We run tanks of dielectric liquid for computing customers. They now ask for a two-processor server with graphics cards that hangs in the same tanks, and we need a bare one to fill with their processors, memory and cards.

1. Volume: 2,000 a year.
2. Tank: the server drops through an opening 450 mm wide and hangs, inlets uppermost, from 19-inch rails (482.6 mm over the supports), one per 44.45 mm pitch. At most 1,000 mm may hang below the rails and 70 mm stand above them, cords apart.
3. Lifting: up to 30 kg loaded and dripping. Our hoist has a spreader bar and pulls straight up. Factor of 2 against yield, lifted or hanging.
4. Liquid: hydrocarbon oil at 25 to 35 °C, rising from the lower end to the upper. No silicone. Vent fields at least 30% open.
5. Two LGA4677 processors of 350 W and 32 DDR5 RDIMM modules.
6. Four dual-slot PCIe x16 cards, 267 x 111 x 39 mm, 1.5 kg and 350 W each; also one single-slot full-height card, one low-profile card of 0.5 kg and one OCP NIC 3.0 card.
7. Power: 230 V by C19 cords, 2,500 W in all. It must run on one supply while the other is changed from above without tools. We stock CRPS supplies, 185 x 73.5 x 40 mm, 12 V, 2,700 W.
8. Two 2.5-inch drives, 15 mm thick, drawn without tools once the server is lifted. Their connectors take 60 N; a finger should need no more than 15 N.
9. One RJ45, two USB A and one mini display port at the upper end.
10. Price aim: metalwork and plastics under 250 euros a server, tooling under 90,000 euros in all.
11. The maker is a general electronics-enclosure firm with punching, laser cutting, bending, stamping, welding, machining, painting and board assembly. Outside suppliers do moulding, casting, extrusion, springs, film, circuit boards and harnesses.

**Design reasoning**

Sizes are in mm. "Upper" and "lower" mean the ends as the server hangs.

**What the tank and the loads ask**

1. *Weight.* 30 kg x 9.81 / 2 = 147 N a side. I size for 170 N, lifted by the handles or hung by the ears.
2. *Current.* 2,500 W / 12 V = 208 A. Either supply can carry it alone.
3. *Height.* A 44.45 pitch leaves room for a body of 43.5. At the supplies, floor, supply, cage roof and cover lie over each other. In 1.0 sheet that is 3 + 40 = 43, with 0.5 of play. In 1.2 sheet it is 43.6, which doesn't fit. So the trays and cages are 1.0 galvanised steel.

**Four cards in a body too low to stand them up**

4. *Three below, one above.* Cards 111 wide must lie flat. Four abreast take 444 of the 446 inside the walls and leave nothing for their slots. Three therefore lie at the lower end beside the drives. The fourth lies at the upper end, as do the supplies.
5. *Crossed slots.* The middle card lies on its back, so that it and the right card share one carrier 18.2 wide, with their finger tips on the same line. Risers back to back would take another 18.2, and the gaps from the drive cage to the right wall add up to less than 12; the cage's riveted foot fills the strip on its left.
6. *Carriers that lift out.* A card must move about 7.5 sideways to leave its slot, but the right card has 2.4 to the wall. So each carrier drops over three floor studs, takes nuts from above and lifts out with its cards. Its risers are fed by cables.
7. *Sockets side by side.* Each processor has eight memory slots on either hand, and gets liquid that has not passed the other. The left socket stands 44 lower. Its shut memory latches then end 60 short of the upper card, which leaves room for that card's power plug.

**Two widths of tray**

8. The right card reaches 220.6 from the centre line, so the lower tray is 448 wide. Handles and ears need 5 a side within the 450 opening, so the upper tray is 438 wide. One tray of 438 would foul the card; one of 448 with plates outside would be 458. The two are riveted to a seam strip and two wall splices of 2.0.

**Hanging from a thin wall**

9. *Ears.* S235, 2.5 thick and 38 wide. With the load at the tip, 170 x 18.55 / (38 x 2.5² / 6) = 80 MPa, a factor of 2.9.
10. *Handles.* S355, 2.5 thick. The bar is 7 deep over a gap of 24: 170 x 24 / 4 / (2.5 x 7² / 6) = 50 MPa. The plate runs 219 down the wall beneath the ear, so the ear's bending is spread along the wall. Three countersunk M3 screws hold the handle and two more pass through ear and handle, all into clinch nuts. Bare, the bar would be a 2.5 edge that could cut whoever steadies or carries an oily server. A rounded PA6 sleeve, 20 long and 6.6 wide, therefore snaps up onto it from the gap, and the load presses it on. Its lips spread its walls by 0.35, a strain of 1.5 x 2 x 0.35 / 7.7² = 1.8%, which PA6 bears. The gap is cut 28 deep, so that the sleeve leaves 25 for the hook. The right supply passes 3.4 from the sleeve.

**A board that is pressed from above**

11. The board is about 431 x 496 x 2.4 and stands 3 above the floor, which clears the 2.4 backplates by 0.6. Thirty-two bosses pressed in the floor bear it where modules and plugs are pushed in.

**Changing supplies and drives**

12. *Supplies.* They slide between cage, divider and lanced guides with 0.3 to 0.5 a side. A tab from the cage roof stops each one 0.5 short of its socket. The same tab meets the card edge of a supply put in upside down. The latch springs into a window in the cage or divider.
13. *Drives.* Two trays stand one above the other at 20.5 pitch. A plain pull would put the connector's 60 N on the finger. A lever bears on the cage's front edge, 9 to the side of its pivot, and the finger presses about 55 out: 60 x 9 / 55 = 10 N. A straight heel would raise this to about 14 N as the lever swings. By then it would slant some 40° and press the tray aside with 60 x tan 40° = 50 N. At a friction of 0.1 that adds 5 N to the pull, and the finger would need 14 x 65 / 60 = 15.2 N. The heel therefore ends in a round nose of radius 2, which bears squarely on the edge through the whole swing, 8.3 to 8.9 to the side of the pivot. With the same friction on edge, pin and tray the finger needs (60.6 x 8.9 + 6 x 4.4 + 6 x 2) / 55 = 10.5 N. To push a drive home, the lever's hook bears on the back of that edge. With a face along the lever this would take 15.4 N. The face slopes by 8° instead, presses with 72 N at 10 from the pivot, and takes (72 x 10 + 7 x 3.2 + 7 x 2 + 14) / 55 = 14.0 N. The last 14 Nmm are those of a wire spring, which swings the lever out when its catch is released. The catch must be held aside by its tab while the lever is shut: its barb has to give way by 1.3, which would add some 8 N to the 10 N still needed at the end of the swing.

**Liquid through every bay**

14. Front grids, slot blanks and the network blank are perforated, and the bezels have open combs. Heat-sink fins lie along the flow. The regulator pads are fluorocarbon rubber, since silicone is barred.
15. Polycarbonate film 0.5 thick lies under the graphics cards. The middle card's solder side is only 1.3 above the steel floor.

**How each family is made**

- Trays, cages, front panel and most brackets: turret punch and press brake, with no tools of their own. This asks for one thickness, bend radii of 1 and forms that the press can raise.
- Handles, ears, carriers, seam strip, splices, rear panel and low brackets: laser, and brake where they are bent.
- Slot blanks, card brackets and card supports: progressive dies. Each is needed 6,000 times a year, so these three are the only steel parts that get dies.
- Card guides (PA6), bezels and levers (PA6-GF30): moulded, with draft and no undercuts.
- Lever springs: wound from stainless wire.
- Liners and edging: steel-rule die.
- Regulator sinks: milled from bar. Chipset sink: sawn from an extrusion, then milled.
- Handle sleeves (PA6): sawn from an extrusion. The handles' own edges are brushed round.
- Boards: FR4, made outside and assembled in-house.
- Bought: supplies, processor and memory sockets, socket hardware, connectors, cables and fasteners.

**Order of assembly**

1. Clinch standoffs, nuts and studs into the trays and bond the upper liner; join the trays.
2. Fit the supply divider and cage, network cage, drive cage with its backplane, rear panel and card supports; rivet.
3. Fit risers to the carriers and card holder. Bond the lower liners; rivet the low brackets, holder and front panel.
4. Screw on the card brackets, drop in the carriers and fit their nuts. Add handles, then ears, and press a sleeve from each handle's gap up onto its bar.
5. Solder the board and fit backplates, bolsters and sinks. Lower it 2 short of its place, slide its ports up to the rear panel and screw it down.
6. Fit the network blank, then the upper card bays with their risers.
7. Plug in and tie the cables; slide in drive trays, levers open, and supplies.

**Check against the brief**

1. Volume: met by the processes chosen.
2. Tank: met. Width 448, ears 482.6, height 43.5, 903.5 below the rails over the lead-in noses, 59.8 above them over the handles' sleeves. The cover is not designed here.
3. Lifting: ears and handles met by calculation for a straight pull, with a lowest factor of 2.9 at the ear; the bending of the 1.0 walls behind them is to be tested. Loaded mass: to be weighed; the bare server is estimated at 11 kg.
4. Liquid: perforated vents met, the least open being 36%, between the upper slots. The shut levers cover the bezels' combs, so the drive bays are only about a fifth open, which misses the 30%: beyond their springs, the levers have to be cut from 13.6 high to about 6. Silicone: none in the pads; the makers of the other bought parts have yet to confirm theirs. Temperatures and the film's adhesive in oil: to be tested.
5. Processors and memory: places met; the processors' heat sinks are not designed here. Impedance and loss of the fast tracks are not worked out.
6. Cards: all seven places are there, but the fit of the thickest graphics cards isn't shown: 0.1 over rivets and film leaves nothing for tolerances.
7. Power: supply rating and exchange met. Copper heating at 208 A is to be tested, above all round one supply's contacts when the other is out.
8. Drives: room and tool-free exchange met; the 15 N is met by calculation for drawing a drive, with 10.5 N at a friction of 0.1. Pushing it home takes 14.0 N with the catch held aside by its tab, too near the limit for an assumed friction; the pivot has to move nearer the cage's wall, which shortens the hook's arm. Snapped past the catch, the lever needs some 18 N, which misses it: the catch has to be thinned from 1.15 to about 0.8, which cuts its 8 N to some 3 N. The force is to be tested.
9. Ports: met.
10. Price: not costed; metalwork, plastics and tooling have to be quoted against both aims. Punching without special tools serves them; the tooling is three progressive dies, three small moulds, two small extrusion dies and cheap steel-rule dies.

Trade-offs I accept: a slanting sling would bend the open 1.0 walls, so the spreader bar is needed. The sleeves make the handle bars 6.6 by 12.3 thick; whether the hoist's hook takes them has to be tried, and the buyer is still to give its size. The thickest left and right cards clear the rivet tails by only 0.1, and the upper card clears its film by as little. This stays open: the rivets under those cards have to be set flush at both ends, and the upper film made thinner. Changing a front card means lifting the server and undoing screws and nuts.

design.py (build123d, millimetres) builds the pieces and their assembly, and ends with product, the parts list, where each made piece names the folder of its shop programs. Its other words: bodies: what moves as one, the first standing still; joins: how the copies of a body hold; joints: a tree, each at 0 in the pose drawn; after: joints that move first; holds_by: the pair that keeps a setting, or hand, or load; stops: copies that meet at the end of a range; followers: pushed along until they touch; springs: their two ends; cables: drawn only; order: each copy with the way it comes from, and how far; show: about six seconds of the product at work; comes_out: pulls right out; flexes: a piece that bends as the hinge; pushed: stays until it is moved on; limbs: a latch, tab or flap that bends as part of its piece; yearly: how many are made in a year; spec: the ratings, loads, sizes and flows of such a product; tools: tool points with their payload. Part 1 of 3:

FILE: design.py
"""1U dual-socket GPU server for immersion cooling: open, without processors, memory or cards."""
from math import cos, pi, radians, sin, tan

from build123d import *


# Chassis. The supplies are at the rear (+y)
T = 1  # sheet, and its inside bend radius
M = T / 2  # to the sheet's middle
H = 43.5
TOP = H - T  # the cover lies flush between the walls, and all else ends under it
REAR, FRONT, SEAM, STEP = 450, -450, -147, -156
MAIN, WIDE = 219, 224  # half widths of the main and front trays
EAR_SPAN, PLATE = 482.6, 2.5  # 19 inch tank rails; handle and ear plate
GRIP_Y, GRIP_L = 48, 20  # the underside of a handle's bar, and the length of its sleeve
FILM, SPLICE_T = 0.5, 2
COVER_SLOTS = (401, 243, 60, -100, -200, -400)
RIVET_HOLE, SINK, SCREW_HOLE, SCREW_SINK, STANDOFF, CLINCH_HOLE = 3.1, 4.5, 3.4, 6.8, 4, 4.2

# Supplies: CRPS, 185 x 73.5 x 40.
PSU_L, PSU_W, PSU_H, PSU_EDGE, PSU_PLAY = 185, 73.5, 40, 8.5, 0.3
PSU_X = (60.5, 140)
PSU_END, SOCKET_GAP = REAR - PSU_L, 0.5  # the cage stops a supply this far short of its socket
KEY_W, KEY_Z = 24, 27  # that stop also meets the card edge of a supply that is upside down
CAGE_X = (PSU_X[0] - PSU_PLAY - M, MAIN - STANDOFF - M)
DIVIDER_X = PSU_X[1] - PSU_PLAY - M
DIVIDER_TOP, DIVIDER_FOOT = (443, 398, 346, 294), (435, 345, 285)
LATCH_ROOT, LATCH_BARB, LATCH_Z, BAIL = -45, -15, 20, (2.6, 20)
FAN_X, INLET_X = 52.5, 18.75

# Main board.
BOARD_Z, BOARD_T, CARD_T = STANDOFF, 2.4, 1.6
DECK, OCP_EDGE = BOARD_Z + BOARD_T, 316
BOARD_OUTLINE = [(-215.5, -61.5), (215.5, -61.5), (215.5, 263), (57.5, 263), (57.5, 434), (11, 434), (11, OCP_EDGE), (-79.5, OCP_EDGE),
                 (-79.5, 421), (-105.5, 421), (-105.5, 137), (-178, 137), (-178, 159), (-215.5, 159)]
BOARD_HOLES = [(-209, 152), (-99, 147), (-209, -54), (40, -47), (209, -54), (68, 204), (136.5, 233), (51, 409), (-84.5, 414)]
CPU_AT = [(-102, 58), (111.8, 102)]
STUD_X, STUD_Y, BOLSTER, BOLSTER_T, BACK_T, INSULATOR = 29, 52, (80, 120), 1.7, 2.4, 0.2  # LGA4677; each plate's thickness includes its insulator
BACK_STUDS = [(-34, 0), (34, 0), *[(x, y) for x in (-15, 15) for y in (-STUD_Y, STUD_Y)]]
DIMM_PITCH, DIMM_FIRST, DIMM_Y, DIMM_PIVOT, DIMM_KEY = 7.6, 46.3, -5.3, (68.3, 7.5), 3.875  # DDR5 RDIMM, 288 contacts
REST_AT = [(x + dx, y + DIMM_Y + dy) for x, y in CPU_AT for dx in (-96, -50, 50, 96) for dy in (-38, 38)] + [  # bosses in the floor bear the board where modules and plugs are pressed in
    (-173.5, -22), (-102, -57), (-22.5, -24), (40, -10), (120, -45), (173.5, -32), (208, 20), (209, 226), (165, 215), (78, 228), (-50, 206), (5, 185), (-5, 302), (30, 290), (32, 372), (28, 413)]
VR_Y, VR_PIN, CHIPSET_AT, CHIPSET_PIN = -94, 44.5, (-37, 227.5), (-11.5, 19)
PHASES, PHASE_PITCH, CHOKE_Y = 12, 6.15, 12
CHIP_H, PAD_T, SINK_BASE, PIN_HOLE = 1.5, 0.5, 2, 3.2
SIGNAL_AT = [(-184, -42, 180), (-163, -42, 180), (-35, -42, 0), (-10, -42, 0), (162, -12, 0), (185, -12, 0),  # MCIO x8
             (50, 270, 0), (50, 296, 0), (28.5, 262, 90), (28.5, 271, 90)]  # these four lie under their cables and the single bracket
POWER_AT = [(96, 227, 180), (118, 227, 180), (196, 227, 180), (209, 0, 90), (209, 200, 90), (10, 258, 90)]
SATA_AT = (-64, 226)
USB_X, LAN_X, VIDEO_X, PANEL_Y = 21.5, 37.5, 52, 436.5  # USB A, RJ45 and mini display port
PORT_Y = PANEL_Y - 0.5
OCP_X, OCP_W, OCP_L, OCP_Y, OCP_Z = -34.2, 76, 115, 376, BOARD_Z + BOARD_T / 2  # OCP NIC 3.0
OCP_TOP = 18.1  # clear of a card's parts, 11.5 high
GUIDE_HOLES = [(-20, 5.6), (20, 5.6)]

# Risers: PCIe x16 slots 20.32 apart; the cards lie flat.
SLOT_PITCH, SLOT_IN, SLOT_KEY, SLOT_FLOOR = 20.32, 89, -30, 3.5  # SLOT_IN: bracket to the slot's middle
TIPS = STANDOFF + CARD_T + SLOT_FLOOR  # from a web's outer face to the tips of its card's fingers
SLOT_Z, SINGLE_Z, HIGH_Z, LOW_Z = 37.2, 36.8, 38.5, 5.8  # twin, single and front slots, for cards 2.67 + 1.57 + 34.8 thick
CONTACT = (0.4, 0.4, 9)
BLANK_L, BLANK_W, BLANK_T, BLANK_OFF, BLANK_WINDOW = 120, 18.42, 0.8, 7.1, 12.2  # PCIe bracket; BLANK_OFF: its middle from the card's
BLANK_TAB, BLANK_SCREW = (2.54, 21.59), 5.08  # its offset tab; the screw stands in line with the bracket's edge
SEAT, LOW_SEAT, LOW_SCREW = 104.86, 64.04, 6.35  # finger tips to the tab's seat, full height and low profile; the low-profile screw
LEDGE = -TIPS - SEAT
BLANK_Z = {True: (SLOT_Z - BLANK_OFF, SLOT_Z - BLANK_OFF - SLOT_PITCH), False: (SINGLE_Z - BLANK_OFF,)}
RISER, RISER_SLOT, RISER_HOLES, RISER_PLUG = (125, 19.4), (52.5, 15.7), [(8, 5), (94, 5)], (112, 10)
TWIN, TWIN_Z, TWIN_EDGE, TWIN_HOLES = (220, 31.1), DECK + SLOT_FLOOR, 167.5, [(x, 17.4) for x in (8, 110, 212)]
POWER_EDGE, POWER_KEY = 110, 2  # a second card edge, of PCIe x1 size, brings the twin riser its 12 V
LEFT_BAY, MID_BAY = (-89, 451.5), (42.5, PANEL_Y)  # each bracket's web and slot face
ARM = {True: 255.5, False: 176}  # of the twin and the single bracket
FEET = {True: [(-7.5, -269), (9, -182.5), (9, -146.5)], False: [(-7.5, -187.5)]}
CARRIER_X, CARRIER_W, LOW_WEB, CARD_FACE = (-124, 100.5), 2 * TIPS, 19.5, -443
HOLDER_X, HOLDER_Y, HOLDER_Z = -130.7, -273, 34
SUPPORT_X, SUPPORT_Y = (-77.5, 77.5, 146), -158.2
CARD_MID, CARD_GRID, CARD_FIXINGS, CARD_TAB = (LOW_Z - HIGH_Z) / 2, 59, (16, 102), (100, 7)  # on a front card's bracket, from the fingers' tips

# Drives: 2.5 inch, 69.85 x 100.45 x 15.
DRIVE_X, BAY_W, BAY_PITCH, BACKPLANE_Y = -170.5, 78, 20.5, -323
TRAY_Y, DRIVE_END, DRIVE_PLUG = FRONT + 0.5, 123, (4.8, 4.5)
PIVOT, PIN_D, LEVER_Z, HUB_TOP, YOKE_Z, LEVER_OPEN = (-31, 6), 4, T + 2.1, 12.2, 17, 45
MOUTH, BAR, CAM_T, CAM_BACK, THROW = 5.35, 2.5, 4, 6, 6  # the cage's front edge is a bar between the lever's heel and hook, which throw the tray out and draw it home
CAM = [(2, -5.4), (2, 2.5), (-2, CAM_BACK), (-8, CAM_BACK), (-11, 4), (-11, 1.7), (-6.8, 2.3), (-6.8, -2.6), (-8.2, -2.6), (-8.2, -5)]  # about the pivot: back, hook, heel
NOSE, NOSE_R = (-8.2, -3.5), 2  # the heel's round end, which bears squarely on the bar through the whole swing
BEZEL_BACK, CATCH_X, CATCH_T, CATCH_TAB, BARB, CATCH_OPEN = 19.5, 31.2, 1.15, 5.5, 1.6, 6
WIRE, COIL_R, COIL_TURNS, COIL_PITCH, COIL_Z, SPRING_LEG, PRELOAD = 0.6, 2.6, 5.5, 0.65, 12.6, 6, 45
SPRING_SEAT = COIL_R + WIRE / 2 - 0.1
BACKPLANE_HOLES = [(-16.5, 35.5), (-33.5, 14), (33.5, 14)]
BACKPLANE_PLUGS = {"signal": (4.5, 15.75), "power": (22, 15.75), "sata": (-20, 15.75)}

UP, DOWN, LEFT, RIGHT, AFT, FORE = (0, 0, 1), (0, 0, -1), (-1, 0, 0), (1, 0, 0), (0, 1, 0), (0, -1, 0)
ON = (Align.CENTER, Align.CENTER, Align.MIN)
CUT = Mode.SUBTRACT


def sites(way, points, along=None):
    """Places on a face, with z along the way."""
    return [Location(Plane(p, x_dir=along, z_dir=way)) for p in points]


def floor(points):
    return sites(DOWN, [(x, y, 0) for x, y in points])


def walls(x, points, out=1):
    """Places at (y, z) on both side walls."""
    return [s for side in (-1, 1) for s in sites((side * out, 0, 0), [(side * x, y, z) for y, z in points])]


def on(places, spots):
    return [place * spot for place in places for spot in spots]


def flat(points, z=0):
    return [Pos(x, y, z) for x, y in points]


def within(place, spots):
    return [place.inverse() * s for s in spots]


# Where the repeated pieces stand.
SIDES = [Pos(MAIN, REAR, H / 2), Pos(-MAIN, REAR, H / 2) * Rot(0, 180, 0)]
SPLICES = [Pos(MAIN, SEAM, H / 2), Pos(-MAIN, SEAM, H / 2) * Rot(0, 180, 0)]
SUPPLIES = [Pos(x, REAR, T) for x in PSU_X]
SUPPLY_SOCKETS = [Pos(x + PSU_W / 2, PSU_END - SOCKET_GAP, DECK) for x in PSU_X]
TRAYS = [Pos(DRIVE_X, TRAY_Y, T + i * BAY_PITCH) for i in (0, 1)]
BRACKET = {True: Pos(*LEFT_BAY), False: Pos(*MID_BAY)}
BLANKS = [BRACKET[twin] * Pos(0, 0, z) for twin in BRACKET for z in BLANK_Z[twin]]
LOW_BRACKETS = [Pos(x + LOW_WEB, 0, 0) for x in CARRIER_X]
SUPPORTS = [Pos(x, SUPPORT_Y, 0) for x in SUPPORT_X]
CARD_BAYS = [*[Pos(x + TIPS, CARD_FACE, HIGH_Z) for x in CARRIER_X], Pos(CARRIER_X[1] + CARRIER_W - TIPS, CARD_FACE, LOW_Z) * Rot(0, 180, 0)]  # the middle card lies on its back
GUIDES = [*sites(RIGHT, [(OCP_X - OCP_W / 2 - 2.25, OCP_Y, OCP_Z)], AFT), *sites(LEFT, [(OCP_X + OCP_W / 2 + 2.25, OCP_Y, OCP_Z)], FORE)]
RISER_IN, RISER_UP = SLOT_IN - RISER_SLOT[0], RISER_SLOT[1]
RISERS = [*sites(RIGHT, [(x + STANDOFF, CARD_FACE + RISER_IN, HIGH_Z - RISER_UP) for x in CARRIER_X], AFT),
          *sites(LEFT, [(CARRIER_X[1] + CARRIER_W - STANDOFF, CARD_FACE + RISER_IN, LOW_Z + RISER_UP), (HOLDER_X - STANDOFF, HOLDER_Y + M + RISER_IN, HOLDER_Z)], AFT),
          *sites(LEFT, [(MID_BAY[0] - STANDOFF, MID_BAY[1] - RISER_IN, SINGLE_Z - RISER_UP)], FORE)]
TWIN_RISER, = sites(LEFT, [(LEFT_BAY[0] - STANDOFF, LEFT_BAY[1] - RISER_IN, TWIN_Z)], FORE)
TWIN_SLOTS = [(RISER_SLOT[0], SLOT_Z - TWIN_Z - i * SLOT_PITCH) for i in (0, 1)]
EDGE_SLOT_AT, POWER_SLOT_AT = ((LEFT_BAY[0] - STANDOFF - CARD_T / 2, LEFT_BAY[1] - RISER_IN - x) for x in (TWIN_EDGE, POWER_EDGE))
CARD_SLOTS = [*on(RISERS, flat([RISER_SLOT], CARD_T)), *on([TWIN_RISER], flat(TWIN_SLOTS, CARD_T)), Pos(*EDGE_SLOT_AT, DECK) * Rot(0, 0, -90)]
CONTACTS = flat([(SLOT_KEY + n - 12.5, -(CARD_T + CONTACT[1]) / 2) for n in (2, 4)])
RISER_PLUGS = on(RISERS, flat([RISER_PLUG], CARD_T))
BACKPLANE, = sites(AFT, [(DRIVE_X, BACKPLANE_Y, 0)], LEFT)
DRIVE_SOCKETS = [Pos(DRIVE_X + DRIVE_PLUG[0], BACKPLANE_Y, T + DRIVE_PLUG[1] + i * BAY_PITCH) * Rot(90, 0, 0) for i in (0, 1)]
CPUS = flat(CPU_AT, DECK)
BOLSTER_NUTS = on(CPUS, flat(BACK_STUDS, BOLSTER_T))
DIMM_AT = [(x + side * (DIMM_FIRST + i * DIMM_PITCH), y + DIMM_Y) for x, y in CPU_AT for side in (-1, 1) for i in range(8)]
DIMMS = flat(DIMM_AT, DECK)
DIMM_LATCHES = on(DIMMS, [Rot(0, 0, a) * Pos(0, *DIMM_PIVOT) for a in (0, 180)])
REGULATORS, CHIPSET = on(CPUS, [Pos(0, VR_Y)]), Pos(*CHIPSET_AT, DECK)
STAGES = on(REGULATORS, flat([((i - (PHASES - 1) / 2) * PHASE_PITCH, 0) for i in range(PHASES)]))
VR_PINS, CHIPSET_PINS = [(-VR_PIN, 0), (VR_PIN, 0)], [CHIPSET_PIN, (-CHIPSET_PIN[0], -CHIPSET_PIN[1])]
PUSH_PINS = on(REGULATORS, flat(VR_PINS)) + on([CHIPSET], flat(CHIPSET_PINS))
ON_BACKPLANE = {k: BACKPLANE * Pos(-x, z, CARD_T) for k, (x, z) in BACKPLANE_PLUGS.items()}
SIGNAL_PLUGS = [Pos(x, y, DECK) * Rot(0, 0, a) for x, y, a in SIGNAL_AT] + [ON_BACKPLANE["signal"] * Rot(0, 0, 90)]
PULL_TABS = SIGNAL_PLUGS[:6] + SIGNAL_PLUGS[-1:]
POWER_PLUGS = [Pos(x, y, DECK) * Rot(0, 0, a) for x, y, a in POWER_AT] + [ON_BACKPLANE["power"] * Rot(0, 0, 90)]
SATA_PLUGS = [Pos(*SATA_AT, DECK), ON_BACKPLANE["sata"]]

RIVETS_OF = {
    "seam rear": floor([(x, SEAM + 5.5) for x in range(-200, 201, 80)]),
    "seam front": floor([(x, SEAM - 5.5) for x in range(-200, 201, 80)]),
    "rear panel": floor([(x, 444) for x in (-76.5, 20, 38)]),
    "front panel": walls(WIDE, [(FRONT + 8, z) for z in (12, 31)]) + floor([(13, FRONT + 6.5)]),
    "supply cage": floor([(52, y) for y in (280, 335, 390)]),
    "network cage": floor([(OCP_X + x, y) for x in (-48, 48) for y in (360, 397)]),
    "wall bracket": sites(RIGHT, [(MAIN, y, 24) for y in (-109, -91)]),
    "low bracket": on(LOW_BRACKETS, floor([(12, y) for y in (-440, -189)])),
    "support": on(SUPPORTS, floor([(-9, -9), (9, -9)])),
    "card holder": floor([(x, y) for x in (-198, -156) for y in (-260, -180)]),
    "drive cage": floor([(DRIVE_X + x, y) for x in (-46, 46) for y in (-395, -340)]),
    "twin frame": on([BRACKET[True]], flat([(x, 7) for x in (-103, -58, -13)], TOP)),
}
FLUSH_RIVETS = on([BRACKET[False]], flat([(x, -6) for x in (-103, -58, -13)], TOP))  # the single frame's are sunk at both ends, since a card's back passes under them


def rivets(*joints):
    return [s for j in joints for s in RIVETS_OF[j]]


SPLICE_REAR, SPLICE_FRONT = (walls(x, [(y, H / 2 + z) for z in (-9, 9)]) for x, y in ((MAIN, SEAM + 7), (WIDE, SEAM - 23)))
GUIDE_RIVETS = on(GUIDES, sites(DOWN, [(x, y, -T) for x, y in GUIDE_HOLES]))
MAIN_RIVETS = SPLICE_REAR + rivets("seam rear", "rear panel", "supply cage", "network cage", "wall bracket")
FRONT_RIVETS = SPLICE_FRONT + rivets("seam front", "front panel", "low bracket", "support", "card holder", "drive cage")
RIVETS = rivets(*RIVETS_OF)
BEZEL_RIVETS, LEVER_PIN = floor([(-14, 9), (16, 9)]), floor([PIVOT])
LONG_RIVETS = on(TRAYS, BEZEL_RIVETS) + GUIDE_RIVETS + SPLICE_REAR + SPLICE_FRONT
DRIVE_SCREWS = floor([(x * 61.72 / 2, DRIVE_END - y) for x in (-1, 1) for y in (14, 90.6)])
CAGE_SCREWS = sites(RIGHT, [(MAIN, y, H / 2) for y in (400, 285)])
POST_SCREW = [Pos(51.5, 445.2, TOP)]
STUDS = flat([(x + TIPS, y) for x in CARRIER_X for y in (-434, -265, -195)])  # a carrier drops over three studs with its cards, and is fixed from above
NUTS = on(STUDS, [Pos(0, 0, 2 * T)])
FLUSH_SCREWS = CAGE_SCREWS + POST_SCREW + on(TRAYS, DRIVE_SCREWS)
EAR_HOLES, HANDLE_HOLES = [(-27, -9), (-27, 9)], [(y, 0) for y in (-80, -140, -200)]
EAR_SCREWS = on(SIDES, sites(RIGHT, [(2 * PLATE, y, z) for y, z in EAR_HOLES]))
HANDLE_SCREWS = on(SIDES, sites(RIGHT, [(PLATE, y, z) for y, z in HANDLE_HOLES]))
FOOT_AT = [(x + dx, y + dy) for twin, (x, y) in ((True, LEFT_BAY), (False, MID_BAY)) for dx, dy in FEET[twin]]
BOARD_SCREWS, FOOT_SCREWS = flat(BOARD_HOLES, DECK), flat(FOOT_AT, DECK + T)
RISER_SCREWS = [on([r], flat(RISER_HOLES, CARD_T)) for r in RISERS] + [on([TWIN_RISER], flat(TWIN_HOLES, CARD_T))]
WEB_STANDOFFS = [on(some, [Pos(0, 0, -CARD_T - STANDOFF)]) for some in RISER_SCREWS]
FLOOR_STANDOFFS = flat(BOARD_HOLES + FOOT_AT + [(x, -67.5) for x in (-141, -64.5, 55.5)])
CAGE_STANDOFFS = on(CAGE_SCREWS, [Pos(0, 0, -T - STANDOFF)])
STANDOFFS = FLOOR_STANDOFFS + CAGE_STANDOFFS + sum(WEB_STANDOFFS, [])
BLANK_FIXING = sites(LEFT, [(LEDGE - BLANK_T, BLANK_SCREW, BLANK_W / 2)])
BLANK_SCREWS = on(BLANKS, BLANK_FIXING)
BACKPLANE_SCREWS = sites(AFT, [(DRIVE_X + x, BACKPLANE_Y + CARD_T, z) for x, z in BACKPLANE_HOLES])
BAY_SCREWS = on(CARD_BAYS, sites(FORE, [(x, FRONT - CARD_FACE, CARD_MID) for x in CARD_FIXINGS]))
CARD_SCREW = flat([CARD_TAB], CARD_T / 2 + T)  # these three come with a card: the screw in its board, those of its tail extender, and that of a low-profile bracket
TAIL_SCREWS = flat([(-18.5, -12), (18.5, -12)], 26)
HOLDER_SCREW = sites(LEFT, [(HOLDER_X - TIPS - LOW_SEAT, HOLDER_Y + M - LOW_SCREW, HOLDER_Z - RISER_UP + BLANK_OFF + BLANK_W / 2)])
THUMB_SCREW = sites(AFT, [(9.5, PANEL_Y + 2 * T, 13)])


def behind(screws, depth):
    """The clinch nuts, spacers or collars that take these screws."""
    return on(screws, [Pos(0, 0, -depth) * Rot(180, 0, 0)])


NUTS_OF = {
    "Main tray": behind(EAR_SCREWS, 2 * PLATE + T) + behind(HANDLE_SCREWS, PLATE + T),
    "Rear panel": behind(POST_SCREW + THUMB_SCREW, 2 * T),
    "Drive cage": behind(BACKPLANE_SCREWS, CARD_T + T),
}
CLINCH_NUTS, SPACERS = sum(NUTS_OF.values(), []), behind(BAY_SCREWS, 0)

# Forms of the turret press: z points the way that the form rises.
GUIDE_LANCE, SHELF_LANCE = (16, 3), (24, 4.2)
LANCE_X, LANCE_Y = PSU_X[0] + PSU_W + PSU_PLAY + M + GUIDE_LANCE[1] / 2, (418.5, 366.7, 315)
ROOF_LANCES = sites(DOWN, [(LANCE_X, y, TOP - T) for y in LANCE_Y], AFT)
FLOOR_LANCES = sites(UP, [(LANCE_X, y, T) for y in LANCE_Y], FORE)
SHELVES = [s for i in (-1, 1) for s in sites((-i, 0, 0), [(DRIVE_X + i * BAY_W / 2, TRAY_Y + y, M + BAY_PITCH - SHELF_LANCE[1] / 2) for y in (20, 60, 100)], (0, i, 0))]
BRIDGE, DIMPLE, ROOF_DIMPLE, RIB, REST, COLLAR_H = (15, 7, 2), (3, 0.6), (4, 0.2), (34, 2, 0.2), (4, BOARD_Z - T), 1.1
RAMP = (26, 6, DIVIDER_X - M - PSU_X[0] - PSU_W - PSU_PLAY)
RAMPS = sites(LEFT, [(DIVIDER_X - M, REAR - 15, z) for z in (9, 33)], AFT)  # they steer the left supply onto its lances
BRIDGES = sites(UP, [(-113.5, -76, T), (95.5, -78, T), (-126, 147, T)], AFT)

CAGE_DIMPLES, WALL_DIMPLES = sites(DOWN, [(x, y, TOP - T) for x, y in ((81, 383), (177, 278.5), (66.5, 444))]), flat([(198, -116), (197, -125)], 36)
CAGE_RIBS, RESTS = sites(DOWN, [(x + FAN_X - 1, 416, TOP - T) for x in PSU_X], RIGHT), flat(REST_AT, T)
FRAME_COLLARS = {twin: within(BRACKET[twin], behind(screws, BLANK_T + T)) for twin, screws in ((True, BLANK_SCREWS[:2]), (False, BLANK_SCREWS[2:]))}
FRAME_SINKS = within(BRACKET[False], behind(FLUSH_RIVETS, 2 * T))
CARD_COLLARS, TAIL_COLLARS, HOLDER_COLLAR = within(CARD_BAYS[0], behind(BAY_SCREWS[:2], CARD_FACE - FRONT)), behind(TAIL_SCREWS, T), behind(HOLDER_SCREW, T)


# Features. Each works on the part that is being built.
def face_at(axis, span):
    return {"x": Plane.YZ.offset(min(span)), "y": Plane.XZ.offset(-max(span)), "z": Plane.XY.offset(min(span))}[axis]


def fold(axis, span, *middle, t=T):
    """Bent sheet that runs along an axis; middle is its middle line in the other two axes. Bends are one thickness inside."""
    points = [Vector(p) for p in middle]
    ways = [(b - a).normalized() for a, b in zip(points, points[1:])]
    left, right = [], []
    for p, a, b in zip(points, ways[:1] + ways, ways + ways[-1:]):
        mitre, turn = (a + b).rotate(Axis.Z, 90) * t / 2 / (1 + a.dot(b)), a.cross(b).Z
        for side, face in ((1, left), (-1, right)):
            face.append((*tuple(p + mitre * side)[:2], 0 if a == b else t if turn * side > 0 else 2 * t))
    prism(axis, span, *right, *left[::-1])

def prism(axis, span, *corners, mode=Mode.ADD, draft=0):
    """An outline extruded along an axis; a corner's third number is its radius."""
    with BuildSketch(face_at(axis, span)) as outline:
        Polygon(*[c[:2] for c in corners], align=None)
        for u, v, r in (c for c in corners if len(c) > 2 and c[2]):
            fillet(outline.vertices().sort_by_distance((u, v, 0))[0], r)
    extrude(outline.sketch, abs(span[1] - span[0]), dir=face_at(axis, span).z_dir, taper=draft, mode=mode)


def block(x, y, z, r=0, axis="z", mode=Mode.ADD, draft=0):
    """A box between two values on each axis; r rounds its edges along the axis."""
    span, u, v = {"x": (x, y, z), "y": (y, x, z), "z": (z, x, y)}[axis]
    (u0, u1), (v0, v1) = sorted(u), sorted(v)
    prism(axis, span, (u0, v0, r), (u1, v0, r), (u1, v1, r), (u0, v1, r), mode=mode, draft=draft)


def cut(x, y, z, r=0, axis="z"):
    block(x, y, z, r, axis, CUT)


def about(middle, size):
    return middle - size / 2, middle + size / 2


def holes(d, places, depth=2 * T + 0.1):
    with Locations(*places):
        Hole(d / 2, depth)


def grid(place, size, pitch, count, r=0):
    """A field of square vents."""
    with BuildSketch(Plane(place)) as field:
        with GridLocations(pitch, pitch, *count):
            RectangleRounded(size, size, r) if r else Rectangle(size, size)
    extrude(field.sketch, 1.1 * T, both=True, mode=CUT)


def countersinks(places, d=RIVET_HOLE, head=SINK, depth=1.1 * T):
    with Locations(*places):
        CounterSinkHole(d / 2, head / 2, depth, 90)


def lances(places, w, l):
    with Locations(*on(places, [Pos(0, 0, -T)])):
        Box(w, l, T, align=ON, mode=CUT)
        with Locations((0, -l / 2, 0)):
            Box(w, T, l + M, align=ON)


def bridges(places, l, w, h):
    for z, mode in ((0, Mode.ADD), (-T, CUT)):
        with BuildSketch(*on(places, [Pos(0, 0, z) * Rot(90, 0, 0)])) as arch:
            Trapezoid(l, h, 45, align=(Align.CENTER, Align.MIN))
        extrude(arch.sketch, w / 2, both=True, mode=mode)


def dimples(places, d, h):
    for z, mode in ((0, Mode.ADD), (-T, CUT)):
        with Locations(*on(places, [Pos(0, 0, z)])):
            Cone(d / 2 + h, d / 2, h, align=ON, mode=mode)


def ribs(places, l, w, h):
    for z, mode in ((0, Mode.ADD), (-T, CUT)):
        with BuildSketch(*on(places, [Pos(0, 0, z)])) as foot:
            Rectangle(l + 2 * h, w + 2 * h)
        extrude(foot.sketch, h, taper=45, mode=mode)


def collars(places):
    """Drawn out of the sheet and tapped M3."""
    with Locations(*places):
        Cylinder((3 + T) / 2, COLLAR_H, align=ON)
    holes(3, places, COLLAR_H + 0.1)


def cover_slots(places):
    for y in places:
        prism("x", (-WIDE, WIDE), (y + 6, H), (y, H), (y, H - 4), (y - 8, H - 4), (y - 8, H - 9), (y + 6, H - 9), mode=CUT)


def latch_window(x):
    cut(about(x, 2 * T), (REAR + LATCH_BARB - 10, REAR + LATCH_BARB + 0.8), about(T + LATCH_Z, 12))


# Chassis
def make_main_tray():
    with BuildPart() as tray:
        fold("y", (SEAM, REAR), (M - MAIN, H), (M - MAIN, M), (MAIN - M, M), (MAIN - M, H))
        block((2 * T - MAIN, LEFT_BAY[0] + 9), (REAR, LEFT_BAY[1] + 12), (0, T))  # lip under the twin slot frame
        cover_slots(y for y in COVER_SLOTS if y > SEAM)
        for y in DIVIDER_FOOT:
            cut(about(DIVIDER_X, 1.2), about(y, 8.6), (0, T))
        cut((LEFT_BAY[0] - 110, LEFT_BAY[0]), about(LEFT_BAY[1], 2.6), (0, T))  # for that frame's tabs and the edge of its lower blank
        holes(CLINCH_HOLE, FLOOR_STANDOFFS + NUTS_OF["Main tray"])
        countersinks(MAIN_RIVETS + CAGE_SCREWS)
        lances(FLOOR_LANCES, *GUIDE_LANCE)
        bridges(BRIDGES, *BRIDGE)
        dimples(RESTS, *REST)
    return tray.part


def make_front_tray():
    with BuildPart() as tray:
        fold("y", (FRONT, STEP), (M - WIDE, H), (M - WIDE, M), (WIDE - M, M), (WIDE - M, H))
        block((-MAIN, MAIN), (STEP, SEAM), (0, T))
        for x in (M - WIDE, WIDE - M):  # noses that lead it into the tank
            prism("x", about(x, T), (FRONT - 6, H - 8), (FRONT - 6, 10), (FRONT, 4), (FRONT, H - 2))
        cover_slots(y for y in COVER_SLOTS if y < STEP)
        holes(3, STUDS)
        holes(7, on(HOLDER_SCREW, [Pos(0, 0, WIDE + HOLDER_SCREW[0].position.X)]))  # a screwdriver's way to the low-profile bracket
        countersinks(FRONT_RIVETS)
    return tray.part


def make_seam_strip():
    with BuildPart() as strip:
        block((3 - MAIN, MAIN - 3), about(SEAM, 22), (T, 2 * T), r=1)
        holes(RIVET_HOLE, rivets("seam rear", "seam front") + flat([(x, SEAM + 6) for x in (-163, -153, 87, 97, 135, 165)]))
    return strip.part


def make_wall_splice():
    x, step = -T - SPLICE_T / 2, WIDE - MAIN
    with BuildPart() as splice:
        fold("z", (-18, 18), (x, 14), (x, -2), (x + step, -2 - step / tan(radians(30))), (x + step, -30), t=SPLICE_T)
        holes(RIVET_HOLE, within(SPLICES[0], SPLICE_REAR + SPLICE_FRONT), T + SPLICE_T)
    return splice.part


def make_handle():
    with BuildPart() as handle:
        prism("x", (0, PLATE), (-219, -20.5, 3), (GRIP_Y + 7, -20.5, 12), (GRIP_Y + 7, 20.5, 12), (-219, 20.5, 3))
        prism("x", (0, PLATE), (12, -6, 3), (20, -6, 1), (20, -12, 4), (GRIP_Y, -12, 2), (GRIP_Y, 12, 2), (20, 12, 4), (20, 6, 1), (12, 6, 3), mode=CUT)
        holes(SCREW_HOLE, sites(RIGHT, [(PLATE, y, z) for y, z in EAR_HOLES]), PLATE)
        countersinks(sites(RIGHT, [(PLATE, y, z) for y, z in HANDLE_HOLES]), SCREW_HOLE, SCREW_SINK, PLATE)
    return handle.part


def make_handle_sleeve():  # sawn from an extrusion; it snaps up onto the bar from the gap, and the load presses it on
    half = [(3.3, -3, 3), (3.3, 9.3, 1), (1.7, 9.3), (0.9, 7.9), (0.9, 7.5), (1.3, 7.1), (1.3, 0)]
    with BuildPart() as sleeve:
        prism("z", about(0, GRIP_L), *[(PLATE / 2 + i * u, GRIP_Y + v, *r) for i in (1, -1) for u, v, *r in half[::i]])
    return sleeve.part


def make_ear():
    with BuildPart() as ear:
        fold("z", (-19, 19), (1.5 * PLATE, -38), (1.5 * PLATE, -PLATE / 2), (EAR_SPAN / 2 - MAIN, -PLATE / 2), t=PLATE)
        fillet(ear.edges().filter_by(Axis.Y).group_by(Axis.X)[-1], 2)
        countersinks(sites(RIGHT, [(2 * PLATE, y, z) for y, z in EAR_HOLES]), SCREW_HOLE, SCREW_SINK, PLATE)
    return ear.part


def make_front_panel():
    y, inside = FRONT + M, WIDE - T
    with BuildPart() as panel:
        fold("x", (3 - inside, inside - 3), (y, T + 0.2), (y, TOP - M), (FRONT + 5.5, TOP - M))
        fold("z", (4, TOP - 4), (M - inside, FRONT + 14), (M - inside, y), (inside - M, y), (inside - M, FRONT + 14))
        cut((4, 22), about(y, T), (0, 4.5))
        fold("x", (6, 20), (y, 8), (y, T + M), (FRONT + 10.5, T + M))
        cut((DRIVE_X - 44.5, DRIVE_X + 41), (FRONT, FRONT + 2 * T), (0, H))
        for place in on(CARD_BAYS, sites(FORE, [(CARD_GRID, y - CARD_FACE, CARD_MID)], RIGHT)):
            grid(place, 9, 10.8, (7, 3), r=1.5)
        holes(1.5, flat([(x, FRONT + 3.75) for x in (-170.5, -109.5, -57, 0, 57, 109.5, 170.5)], TOP))
        holes(RIVET_HOLE, rivets("front panel"))
        holes(CLINCH_HOLE, SPACERS)
    return panel.part


def make_rear_panel():
    y, through = PANEL_Y + M, (PANEL_Y, PANEL_Y + T)
    with BuildPart() as panel:
        fold("x", (-87, 59), (y, 21.5), (y, T + M), (REAR, T + M))
        for post in ((-87, -79.5), (44.5, 59)):
            fold("x", post, (y, 20), (y, TOP - T - M), (REAR, TOP - T - M))
        cut(about(OCP_X, OCP_W + 1.6), (PANEL_Y, REAR), (0, OCP_TOP))
        cut(about(USB_X, 13.8), through, (6.8, 20))
        cut(about(LAN_X, 13.4), through, (7.4, 19))
        cut(about(VIDEO_X, 8.8), through, (6.8, 12.6))
        grid(sites(AFT, [(51.75, y, 29)], RIGHT)[0], 3.5, 5, (2, 3))
        holes(RIVET_HOLE, rivets("rear panel"))
        holes(3, [Pos(-83.25, 444, TOP - T)])
        holes(CLINCH_HOLE, NUTS_OF["Rear panel"])
    return panel.part


def make_supply_cage():
    (left, right), roof = CAGE_X, (TOP - T, TOP)
    with BuildPart() as cage:
        fold("y", (PSU_END + T, REAR), (46, T + M), (left, T + M), (left, TOP - M), (right, TOP - M), (right, T + 0.2))
        for x in PSU_X:
            fold("x", about(x + PSU_W / 2, KEY_W), (PSU_END + 5, TOP - M), (PSU_END - M, TOP - M), (PSU_END - M, KEY_Z))
        cut((45, left + T), (401, REAR), (0, 3 * T))
        cut((PSU_X[0] + FAN_X - 20, PSU_X[0] + PSU_W - 1), (REAR - 29, REAR), roof)
        cut((PSU_X[1] + FAN_X - 20, right + T), (REAR - 29, REAR), (TOP - 2 * T, TOP))
        for y in DIVIDER_TOP:
            cut(about(DIVIDER_X, 1.2), about(y, 8.6), roof)
        latch_window(left)
        holes(2, flat([(LANCE_X, y) for y in (381, 329, 277.5)], TOP))
        holes(RIVET_HOLE, rivets("supply cage"))
        holes(CLINCH_HOLE, CAGE_STANDOFFS)
        lances(ROOF_LANCES, *GUIDE_LANCE)
        dimples(CAGE_DIMPLES, *ROOF_DIMPLE)
        ribs(CAGE_RIBS, *RIB)
    return cage.part


def make_supply_divider():
    x = about(DIVIDER_X, T)
    with BuildPart() as divider:
        block(x, (PSU_END + T, REAR), (T, TOP - T))
        for y in DIVIDER_TOP:
            block(x, about(y, 8), (H / 2, TOP))
        for y in DIVIDER_FOOT:
            block(x, about(y, 8), (0, H / 2))
        latch_window(DIVIDER_X)
        bridges(RAMPS, *RAMP)
    return divider.part


def make_wall_bracket():
    top, x, leg = 36, MAIN - T - M, 185.5
    with BuildPart() as bracket:
        fold("y", (-132, -68), (leg, T + 0.3), (leg, top - M), (212, top - M))  # this leg props it on the floor
        fold("y", (-116, -84), (205, top - M), (x, top - M), (x, 17))
        prism("z", (top - T, top), (212, -121), (216, -116), (216, -84), (212, -79))
        holes(2, [Pos(196, -75, top)])
        holes(RIVET_HOLE, rivets("wall bracket"))
        holes(8, on(rivets("wall bracket"), [Pos(0, 0, leg - MAIN)]))  # for the riveter's anvil
        dimples(WALL_DIMPLES, *DIMPLE)
    return bracket.part


def make_liner(x, y, *notches):
    with BuildPart() as liner:
        block(x, y, (T, T + FILM))
        for notch in notches:
            cut(*notch, (T, T + FILM))
    return liner.part


def make_rear_liner():
    return make_liner((-216, -106), (160, 447), ((-178, -100), (150, 175)))


def make_left_liner():
    return make_liner((-81.5, 50), (FRONT + 1.5, -167), ((-90, -54), (-177, -160)), ((5, 21), (FRONT, FRONT + 12)))


def make_middle_liner():
    return make_liner((51.5, 85), (FRONT + 1.5, -177))


def make_right_liner():
    return make_liner((143.5, 221), (FRONT + 1.5, -167), ((140, 169.5), (-177, -160)))


# Rear card bays. Their origin lies on the floor, at the web's outer face and the slot frame's inner face.
def make_riser_bracket(twin):
    arm, top, low = ARM[twin], (TOP - T, TOP), DECK + 2 * T
    end, rear = FEET[twin][0][1] - 7.5, 12 if twin else 13.5
    with BuildPart() as bracket:
        fold("y", (-arm, -T), (-10, TOP - M), (-M, TOP - M), (-M, low))  # a card's bracket lies between the web's end and the frame
        prism("z", top, (-109, rear - 30), (-19.5, rear - 30, 26), (-19.5, -arm, 4), (-2, -arm), (-2, rear, 4 * twin), (-109, rear, 4 * twin))
        block((-T, 0), (end, -arm), (low, 22))
        for x, y in FEET[twin]:
            fold("y", about(y, 15), (-M, 14), (-M, DECK + M), (x + (6.5 if x > 0 else -6.5), DECK + M))
        cut((-8.5, -4.5), (-143.5, -35), top)
        if twin:
            block((-T, 0), (-26, -T), (2, 14))
            for y in (-219.5, -229.5, -239.5, -249.5):
                cut(about(-13.5, 3.2), about(y, 5), top, r=1)
            holes(4, flat([(-80, -4.5), (-11, -201)], TOP))
        else:
            block((-10, 16), (5, rear), top)
            cut((-T, 0), (-35, 0), (0, 21.8))
            holes(4.5, [Pos(-9, -158, TOP)])
        holes(SCREW_HOLE, flat(FEET[twin], DECK))
        holes(CLINCH_HOLE, within(BRACKET[twin], WEB_STANDOFFS[4 + twin]))
        countersinks(bracket_sinks(twin))
    return bracket.part


def bracket_sinks(twin):
    return within(BRACKET[twin], rivets("twin frame") if twin else FLUSH_RIVETS + POST_SCREW)


def make_twin_bracket():
    return make_riser_bracket(True)


def make_single_bracket():
    return make_riser_bracket(False)


def make_edging(twin):
    y = (12 if twin else 13.5) - 30
    with BuildPart() as edging:
        prism("z", (TOP - T - FILM, TOP - T), (-109, y - 5), (-24.5, y - 5, 21), (-24.5, 1 - ARM[twin]), (-10, 1 - ARM[twin]), (-10, y + 4), (-109, y + 4))
    return edging.part


def make_twin_edging():
    return make_edging(True)


def make_single_edging():
    return make_edging(False)


def make_slot_frame(twin):  # PCIe bracket seats
    with BuildPart() as frame:
        fold("z", (T if twin else 21.7, TOP - 3 * T), (1.5, M), (LEDGE + M, M), (LEDGE + M, 12))
        block((LEDGE, LEDGE + T), (2 * T, 12), (30, TOP))
        fold("x", (-107.5, -5), (M, 30), (M, TOP - T - M), (12 if twin else -11, TOP - T - M))
        for z in BLANK_Z[twin]:
            cut((-104, -11), (0, T), about(z, BLANK_WINDOW), r=1, axis="y")
        if twin:
            grid(sites(AFT, [(-57, M, sum(BLANK_Z[twin]) / 2)], RIGHT)[0], 3, 5, (18, 1))
            for x in (-100, -20):
                block(about(x, 8), (0, T), (0, T))
            holes(RIVET_HOLE, bracket_sinks(twin))
        else:
            countersinks(FRAME_SINKS)
        collars(FRAME_COLLARS[twin])
    return frame.part


def make_twin_frame():
    return make_slot_frame(True)


def make_single_frame():
    return make_slot_frame(False)


def make_slot_blank():  # PCIe bracket, 120 x 18.42
    m, w, tip, tongue = BLANK_T / 2, BLANK_W / 2, LEDGE + BLANK_L, 5.1
    low, high = (z - w for z in BLANK_TAB)
    edge = [(LEDGE + 6, w), (tip - 7.3, w), (tip - 3.2, tongue), (tip, tongue)]
    with BuildPart() as blank:
        fold("z", (low, high), (LEDGE + 3, -m), (LEDGE - m, -m), (LEDGE - m, 11.4 - BLANK_T), t=BLANK_T)
        prism("y", (-BLANK_T, 0), (LEDGE + 3, low), *[(x, -z) for x, z in edge], *edge[::-1], (LEDGE + 3, high))
        holes(SCREW_HOLE, BLANK_FIXING)
        holes(3.4, sites(AFT, [(-100 + 5 * (i + row % 2 / 2), 0, 4.4 * (row - 1)) for row in range(3) for i in range(18)]))
    return blank.part


# Network bay
def make_network_cage():
    w, top = OCP_W / 2 + 2.25 + M, OCP_TOP + T
    with BuildPart() as cage:
        fold("y", (350, PANEL_Y - 2), *[(OCP_X + x, z) for x, z in ((-53, T + M), (-w, T + M), (-w, top - M), (w, top - M), (w, T + M), (53, T + M))])
        cut(about(OCP_X, 110), (405, PANEL_Y), (0, 3 * T))
        for x in (-18, 18):
            cut(about(OCP_X + x, 25), (385.5, 410.5), (top - T, top), r=5)
        cut(about(OCP_X, 64), (340, 371), (top - T, top), r=5)
        holes(RIVET_HOLE, rivets("network cage"))
        countersinks(GUIDE_RIVETS)
    return cage.part


def make_card_guide():
    with BuildPart() as guide:
        block((-58, 58), (-4, 9.5), (0, 2), r=1, draft=1)
        for i in (-1, 1):  # lips, with a lead-in at each end
            prism("z", (2, 4.5), *[(x, i * y) for x, y in ((-57, 2.5), (-57, 1.6), (-53, 1), (53, 1), (57, 1.6), (57, 2.5))][::i], draft=1)
        holes(RIVET_HOLE, flat(GUIDE_HOLES))
    return guide.part


def make_network_blank():
    y = PANEL_Y + T + M
    with BuildPart() as blank:
        fold("x", about(OCP_X, OCP_W), (412, OCP_Z), (y, OCP_Z), (y, 20))
        block((0, 14), about(y, T), (8.5, 20))
        grid(sites(AFT, [(OCP_X, y, 12.9)], RIGHT)[0], 3, 4.2, (17, 2))
        holes(CLINCH_HOLE, THUMB_SCREW)
    return blank.part


# Front card bays
def make_carrier(right):  # a channel; the right one has the middle card's riser on its low web
    x, low = CARRIER_X[right] + M, CARRIER_X[right] + CARRIER_W - M
    with BuildPart() as carrier:
        fold("y", (-439.5, -182), (low, 10), (low, T + M), (x, T + M), *([(x, TOP - M), (x - 20, TOP - M)] if right else [(x, TOP)]))
        cut(about(x, T), (-428, -409), (19, 34 + 1.5 * T))
        fold("y", (-424, -413), (x, 38), (x, 34), (x + 13, 34))  # a finger lifts it by this tab
        if right:
            block(about(low, T), (-439.5, -300), (10, 22))
            cut(about(x, 4), (FRONT, -278), (0, 22))  # the middle card's way to its slot
        else:
            cut((x - T, DRIVE_X + 53), (-408, -320), (0, 5))  # over the drive cage's foot
        holes(CLINCH_HOLE, WEB_STANDOFFS[1] + WEB_STANDOFFS[2] if right else WEB_STANDOFFS[0])
        holes(SCREW_HOLE, NUTS)
    return carrier.part


def make_left_carrier():
    return make_carrier(False)


def make_right_carrier():
    return make_carrier(True)

def make_low_bracket():  # it guides a carrier down, and a card's lower edge
    with BuildPart() as bracket:
        fold("y", (-447, -182), (22.5, T + M), (-M, T + M), (-M, 24))
        fillet(bracket.edges().filter_by(Axis.Z).group_by(Axis.X)[-1], 2)
        holes(RIVET_HOLE, within(LOW_BRACKETS[1], rivets("low bracket")))
    return bracket.part


def make_card_bracket():  # it takes the place of a front card's own bracket; the origin is on the card's middle plane, at its face and its fingers' tips
    z, x = CARD_T / 2 + M, CARD_TAB[0]
    with BuildPart() as bracket:
        block((11.5, 107), (-T, 0), (-35, z - 1.5 * T))
        fold("x", (22, x + 4.5), (-M, -5), (-M, z), (3.5, z))
        block(about(x, 9), (1.2, 12), about(z, T), r=2)
        cut(about(CARD_GRID, 74), (-T, 0), (-32, -3.5), r=2, axis="y")
        countersinks(CARD_SCREW)
        collars(CARD_COLLARS)
    return bracket.part


def make_card_support():  # a card's tail extender is screwed down on it
    top = TAIL_SCREWS[0].position.Z
    with BuildPart() as support:
        fold("x", about(0, 45), (-15, T + M), (-M, T + M), (-M, top - M), (-15.5, top - M))
        cut(about(0, 32), (-T, 0), (8, 19), r=2, axis="y")
        for x in (-9, 9):
            prism("z", (top - T, top), (x - 4, -13.5), (x + 4, -13.5), (x + 4, -5, 3.9), (x - 4, -5, 3.9), mode=CUT)
        holes(RIVET_HOLE, within(SUPPORTS[0], rivets("support")))
        collars(TAIL_COLLARS)
    return support.part

def make_card_holder():  # for one low-profile card; the tongue of its bracket lies between the end wall and the web's edge
    x, y, top, ledge = HOLDER_X - M, HOLDER_Y, 37.5, HOLDER_SCREW[0].position.X + M
    with BuildPart() as holder:
        fold("y", (y + 1.5 * T, -171), (-207.5, 9), (-207.5, T + M), (x, T + M), (x, top))
        block(about(x, T), (-175, -112), (5, top))
        fold("x", (ledge + 1.5 * T, x - 4), (y + 8, T + M), (y, T + M), (y, top))
        fold("x", (ledge + 1.5 * T, -192), (y, 30), (y, top + 1.5 * T), (y - 10, top + 1.5 * T))
        fold("z", (24, top), (ledge + 5, y), (ledge, y), (ledge, y - 11))
        cut((-196, -141), about(y, T), about(HOLDER_Z - RISER_UP + BLANK_OFF, BLANK_WINDOW), r=1, axis="y")
        cut((-148, -136), (-266, -253), (T, 2 * T))
        holes(RIVET_HOLE, rivets("card holder") + [Pos(-197.5, y - 6, top + 2 * T)])
        holes(CLINCH_HOLE, WEB_STANDOFFS[3])
        collars(HOLDER_COLLAR)
    return holder.part


# Drive bays. A tray's origin is the middle of its bezel's lower front edge
def make_drive_cage():
    w, top, y, mouth = BAY_W / 2 + M, T + 2 * BAY_PITCH, BACKPLANE_Y - M, TRAY_Y + MOUTH
    with BuildPart() as cage:
        fold("y", (mouth, y), *[(DRIVE_X + x, z) for x, z in ((-51.3, T + M), (-w, T + M), (-w, top - M), (w, top - M), (w, T + M), (51.3, T + M))])
        cut(about(DRIVE_X, 110), (FRONT, -405), (0, 3 * T))
        block(about(DRIVE_X - w, T), (mouth, -407), (T + 0.2, 3 * T))
        for tray in TRAYS:  # windows for the levers' hooks
            cut(about(DRIVE_X - w, T), (mouth + BAR, mouth + 10), about(tray.position.Z + LEVER_Z + CAM_T / 2, CAM_T + 1.6))
        (x, z), *sides = BACKPLANE_HOLES
        cut(about(DRIVE_X + x, 14), (y - 3.5, y), (top - T, top))
        fold("x", about(DRIVE_X + x, 10), (y - 6, top - M), (y, top - M), (y, z - 5))
        for x, z in sides:
            wall = DRIVE_X + (w if x > 0 else -w)
            cut(about(wall, T), (y - 3.5, y), about(z, 14))
            fold("z", about(z, 10), (wall, y - 6), (wall, y), (DRIVE_X + x - (5 if x > 0 else -5), y))
        holes(RIVET_HOLE, rivets("drive cage"))
        holes(CLINCH_HOLE, NUTS_OF["Drive cage"])
        lances(SHELVES, *SHELF_LANCE)
    return cage.part


def make_tray_pan():
    w, end = BAY_W / 2 - 0.3 - M, DRIVE_END - 10
    with BuildPart() as pan:
        fold("y", (18, end), (-w, 19), (-w, M), (w, M), (w, 19))
        for x in (-w, w):  # noses that ride up onto the shelves and duck under the roof
            prism("x", about(x, T), *[(end + y, z) for y, z in ((0, 2 * T), (2, 2 * T), (2, 0), (4, 0), (11.5, 4), (11.5, 16), (5, 19), (0, 19))])
        block(about(0, 2 * w - 3 * T), (1, 18), (0, T))
        cut(about(-w, T), (18, 44), (12, 19))
        fold("y", (18, 42), (-w, 10), (-w, YOKE_Z + M), (PIVOT[0] + 4, YOKE_Z + M))  # a yoke holds the upper end of the lever's pin
        block((1.5 * T - w, PIVOT[0] + 4), (2, 18), (YOKE_Z, YOKE_Z + T))
        holes(PIN_D + 0.1, flat([PIVOT], YOKE_Z))
        cut((-22, 22), (42, 100), (0, T), r=5)
        countersinks(BEZEL_RIVETS + LEVER_PIN + DRIVE_SCREWS)
    return pan.part


def make_tray_bezel():
    top, w, inner, back, stop = YOKE_Z - 0.5, BAY_W / 2 - 0.5, 36.4, BEZEL_BACK + 2, CATCH_X + 3.1
    with BuildPart() as bezel:
        prism("z", (T, T + 2), (-w, 0), (28, 0), (28, BEZEL_BACK), (stop, BEZEL_BACK), (stop, 0), (w, 0), (w, 17.5), (inner, 17.5), (inner, back),
              (-inner, back), (-inner, 17.5), (-w, 17.5), draft=0.5)
        for x in (*[about(x, 3) for x in range(-18, 23, 7)], (26.5, inner)):  # the back wall is a comb that passes the liquid
            block(x, (BEZEL_BACK, back), (T, top), draft=0.5)
        block(about(PIVOT[0] + 5, 3), (PIVOT[1] + SPRING_SEAT, back), (T, top), draft=0.5)  # it seats the spring
        rib = [Vector(x, CAM_BACK + y).rotate(Axis.Z, -LEVER_OPEN) + Vector(PIVOT) for x, y in ((-7.5, 0), (0, 0), (0, 2), (-7.5, 2))]
        prism("z", (T, LEVER_Z + CAM_T), *[(p.X, p.Y) for p in rib], draft=0.5)  # it stops the open lever
        block((22, 24), (4.9, 14), (T, top), draft=0.5)  # it stops the shut lever
        block((stop, inner), (0, back), (T, top), draft=0.5)  # it stops the catch
        block((inner - 1, BAY_W / 2 + 1.5), (MOUTH - 2, MOUTH), (T, top), draft=0.5)  # it stops the tray on the cage's mouth
        prism("z", (T, top), (CATCH_X, BEZEL_BACK + 1), (CATCH_X, 2.3), (CATCH_X - BARB, 2.3), (CATCH_X - BARB, 1.9), (CATCH_X, 0.3), (CATCH_X, -1.5),
              (CATCH_X + CATCH_T, -1.5), (CATCH_X + CATCH_T, BEZEL_BACK + 1), draft=0.5)
        block((CATCH_X, CATCH_X + CATCH_T), (-CATCH_TAB, 0), (T, 9), draft=0.5)  # the finger that presses here is out of the lever's way
        holes(RIVET_HOLE, BEZEL_RIVETS, 4)
        holes(PIN_D + 0.1, LEVER_PIN, 4)
    return bezel.part


def make_tray_lever():
    (x, y), tip, bore = PIVOT, CATCH_X - 0.3, PIN_D / 2 + 0.1
    with BuildPart() as lever:
        seat = y - SPRING_SEAT
        prism("z", (LEVER_Z, YOKE_Z - 0.3), (x + 1.5, 0.6), (14, 0.6), (21, 2.5), (tip, 2.5), (tip, 3), (tip - 1.7, 4.7), (19, 4.7), (15, seat), (x + 1.5, seat),
              draft=0.5)  # its end is set back for a finger, and tapered so that the returning barb pushes it out
        prism("z", (LEVER_Z, HUB_TOP), (x, 2), (10, 2), (10, seat - 0.3), (-15, 5.1), (x, 5.1), draft=0.5)
        prism("z", (LEVER_Z, LEVER_Z + CAM_T), *[(x + u, y + v) for u, v in CAM], draft=0.5)
        with Locations((x + NOSE[0], y + NOSE[1], LEVER_Z)):
            Cone(NOSE_R, NOSE_R - 0.03, CAM_T, align=ON)
        with Locations((x, y, LEVER_Z)):
            Cone(4, 3.9, HUB_TOP - LEVER_Z, align=ON)
            Cone(bore, bore + 0.1, HUB_TOP - LEVER_Z, align=ON, mode=CUT)
    return lever.part


SPRING_TIPS = [(PIVOT[0] + SPRING_LEG, PIVOT[1] + COIL_R, COIL_Z), (PIVOT[0] + SPRING_LEG, PIVOT[1] - COIL_R, COIL_Z + COIL_TURNS * COIL_PITCH)]


def make_lever_spring():
    with BuildPart() as spring:
        with Locations((*PIVOT, COIL_Z - 0.55 * WIRE)):
            for r, mode in ((COIL_R + 0.55 * WIRE, Mode.ADD), (COIL_R - 0.55 * WIRE, CUT)):
                Cylinder(r, COIL_TURNS * COIL_PITCH + 1.1 * WIRE, align=ON, mode=mode)
        with Locations(*sites(LEFT, SPRING_TIPS)):
            Cylinder(WIRE / 2, SPRING_LEG, align=ON)
    return spring.part


# Processor seats, which are bought, and heat sinks. Their origin lies on the board's top face.
STUD_TOP = BOLSTER_T + 2.6


def seat_plate(z):
    """A layer of the bolster round the socket, or of the backplate under it."""
    block(about(0, BOLSTER[0]), about(0, BOLSTER[1]), z, r=8)
    if z[0] >= 0:
        cut(about(0, 62), about(0, 90), z, r=2)


def make_insulator(z):
    with BuildPart() as film:
        seat_plate((z, z + INSULATOR))
        holes(SCREW_HOLE, flat(BACK_STUDS, z))
    return film.part


def make_bolster_plate():  # LGA4677; a heat sink's nuts run down to the shoulders of the four studs, so that the leaves set the load
    (w, l), rail, top = BOLSTER, 38.5, 9.5
    with BuildPart() as plate:
        seat_plate((INSULATOR, BOLSTER_T))
        for i, post in ((-1, 3.5), (1, 4.5)):
            block((i * rail, i * w / 2), about(0, l - 20), (BOLSTER_T, top))
            for y in (-24, -8, 8, 24):  # clips that hold the leaf's middle down
                block((i * 35.7, i * w / 2), about(y, 5), (top, top + 0.8))
            prism("x", about(i * (rail - 0.8), 1.2), (-55, 2.5), (55, 2.5), (55, 5.5), (27, top), (-27, top), (-55, 5.5))  # load leaf, on edge
            for y in (-STUD_Y, STUD_Y):
                block((i * (STUD_X - 3.5), i * (rail - 1)), about(y, 6), (2.5, 3.7))
                with Locations((i * STUD_X, y, 3.7)):
                    Cylinder(2.75, 5, align=ON)
                    Cylinder(2, 14, align=ON)
            with Locations((0, i * STUD_Y, BOLSTER_T)):  # unequal posts guide the processor module and key it
                Cone(post / 2, post / 2 - 0.3, top - BOLSTER_T, align=ON)
        holes(SCREW_HOLE, flat(BACK_STUDS))
    return plate.part


def make_bolster_nut():
    with BuildPart() as nut:
        Cylinder(2.7, 5, align=ON)
        Cylinder(1.5, 3.2, align=ON, mode=CUT)
        with BuildSketch(Plane.XY.offset(5)):
            RegularPolygon(1.9, 6)
        extrude(amount=-1.4, mode=CUT)
    return nut.part
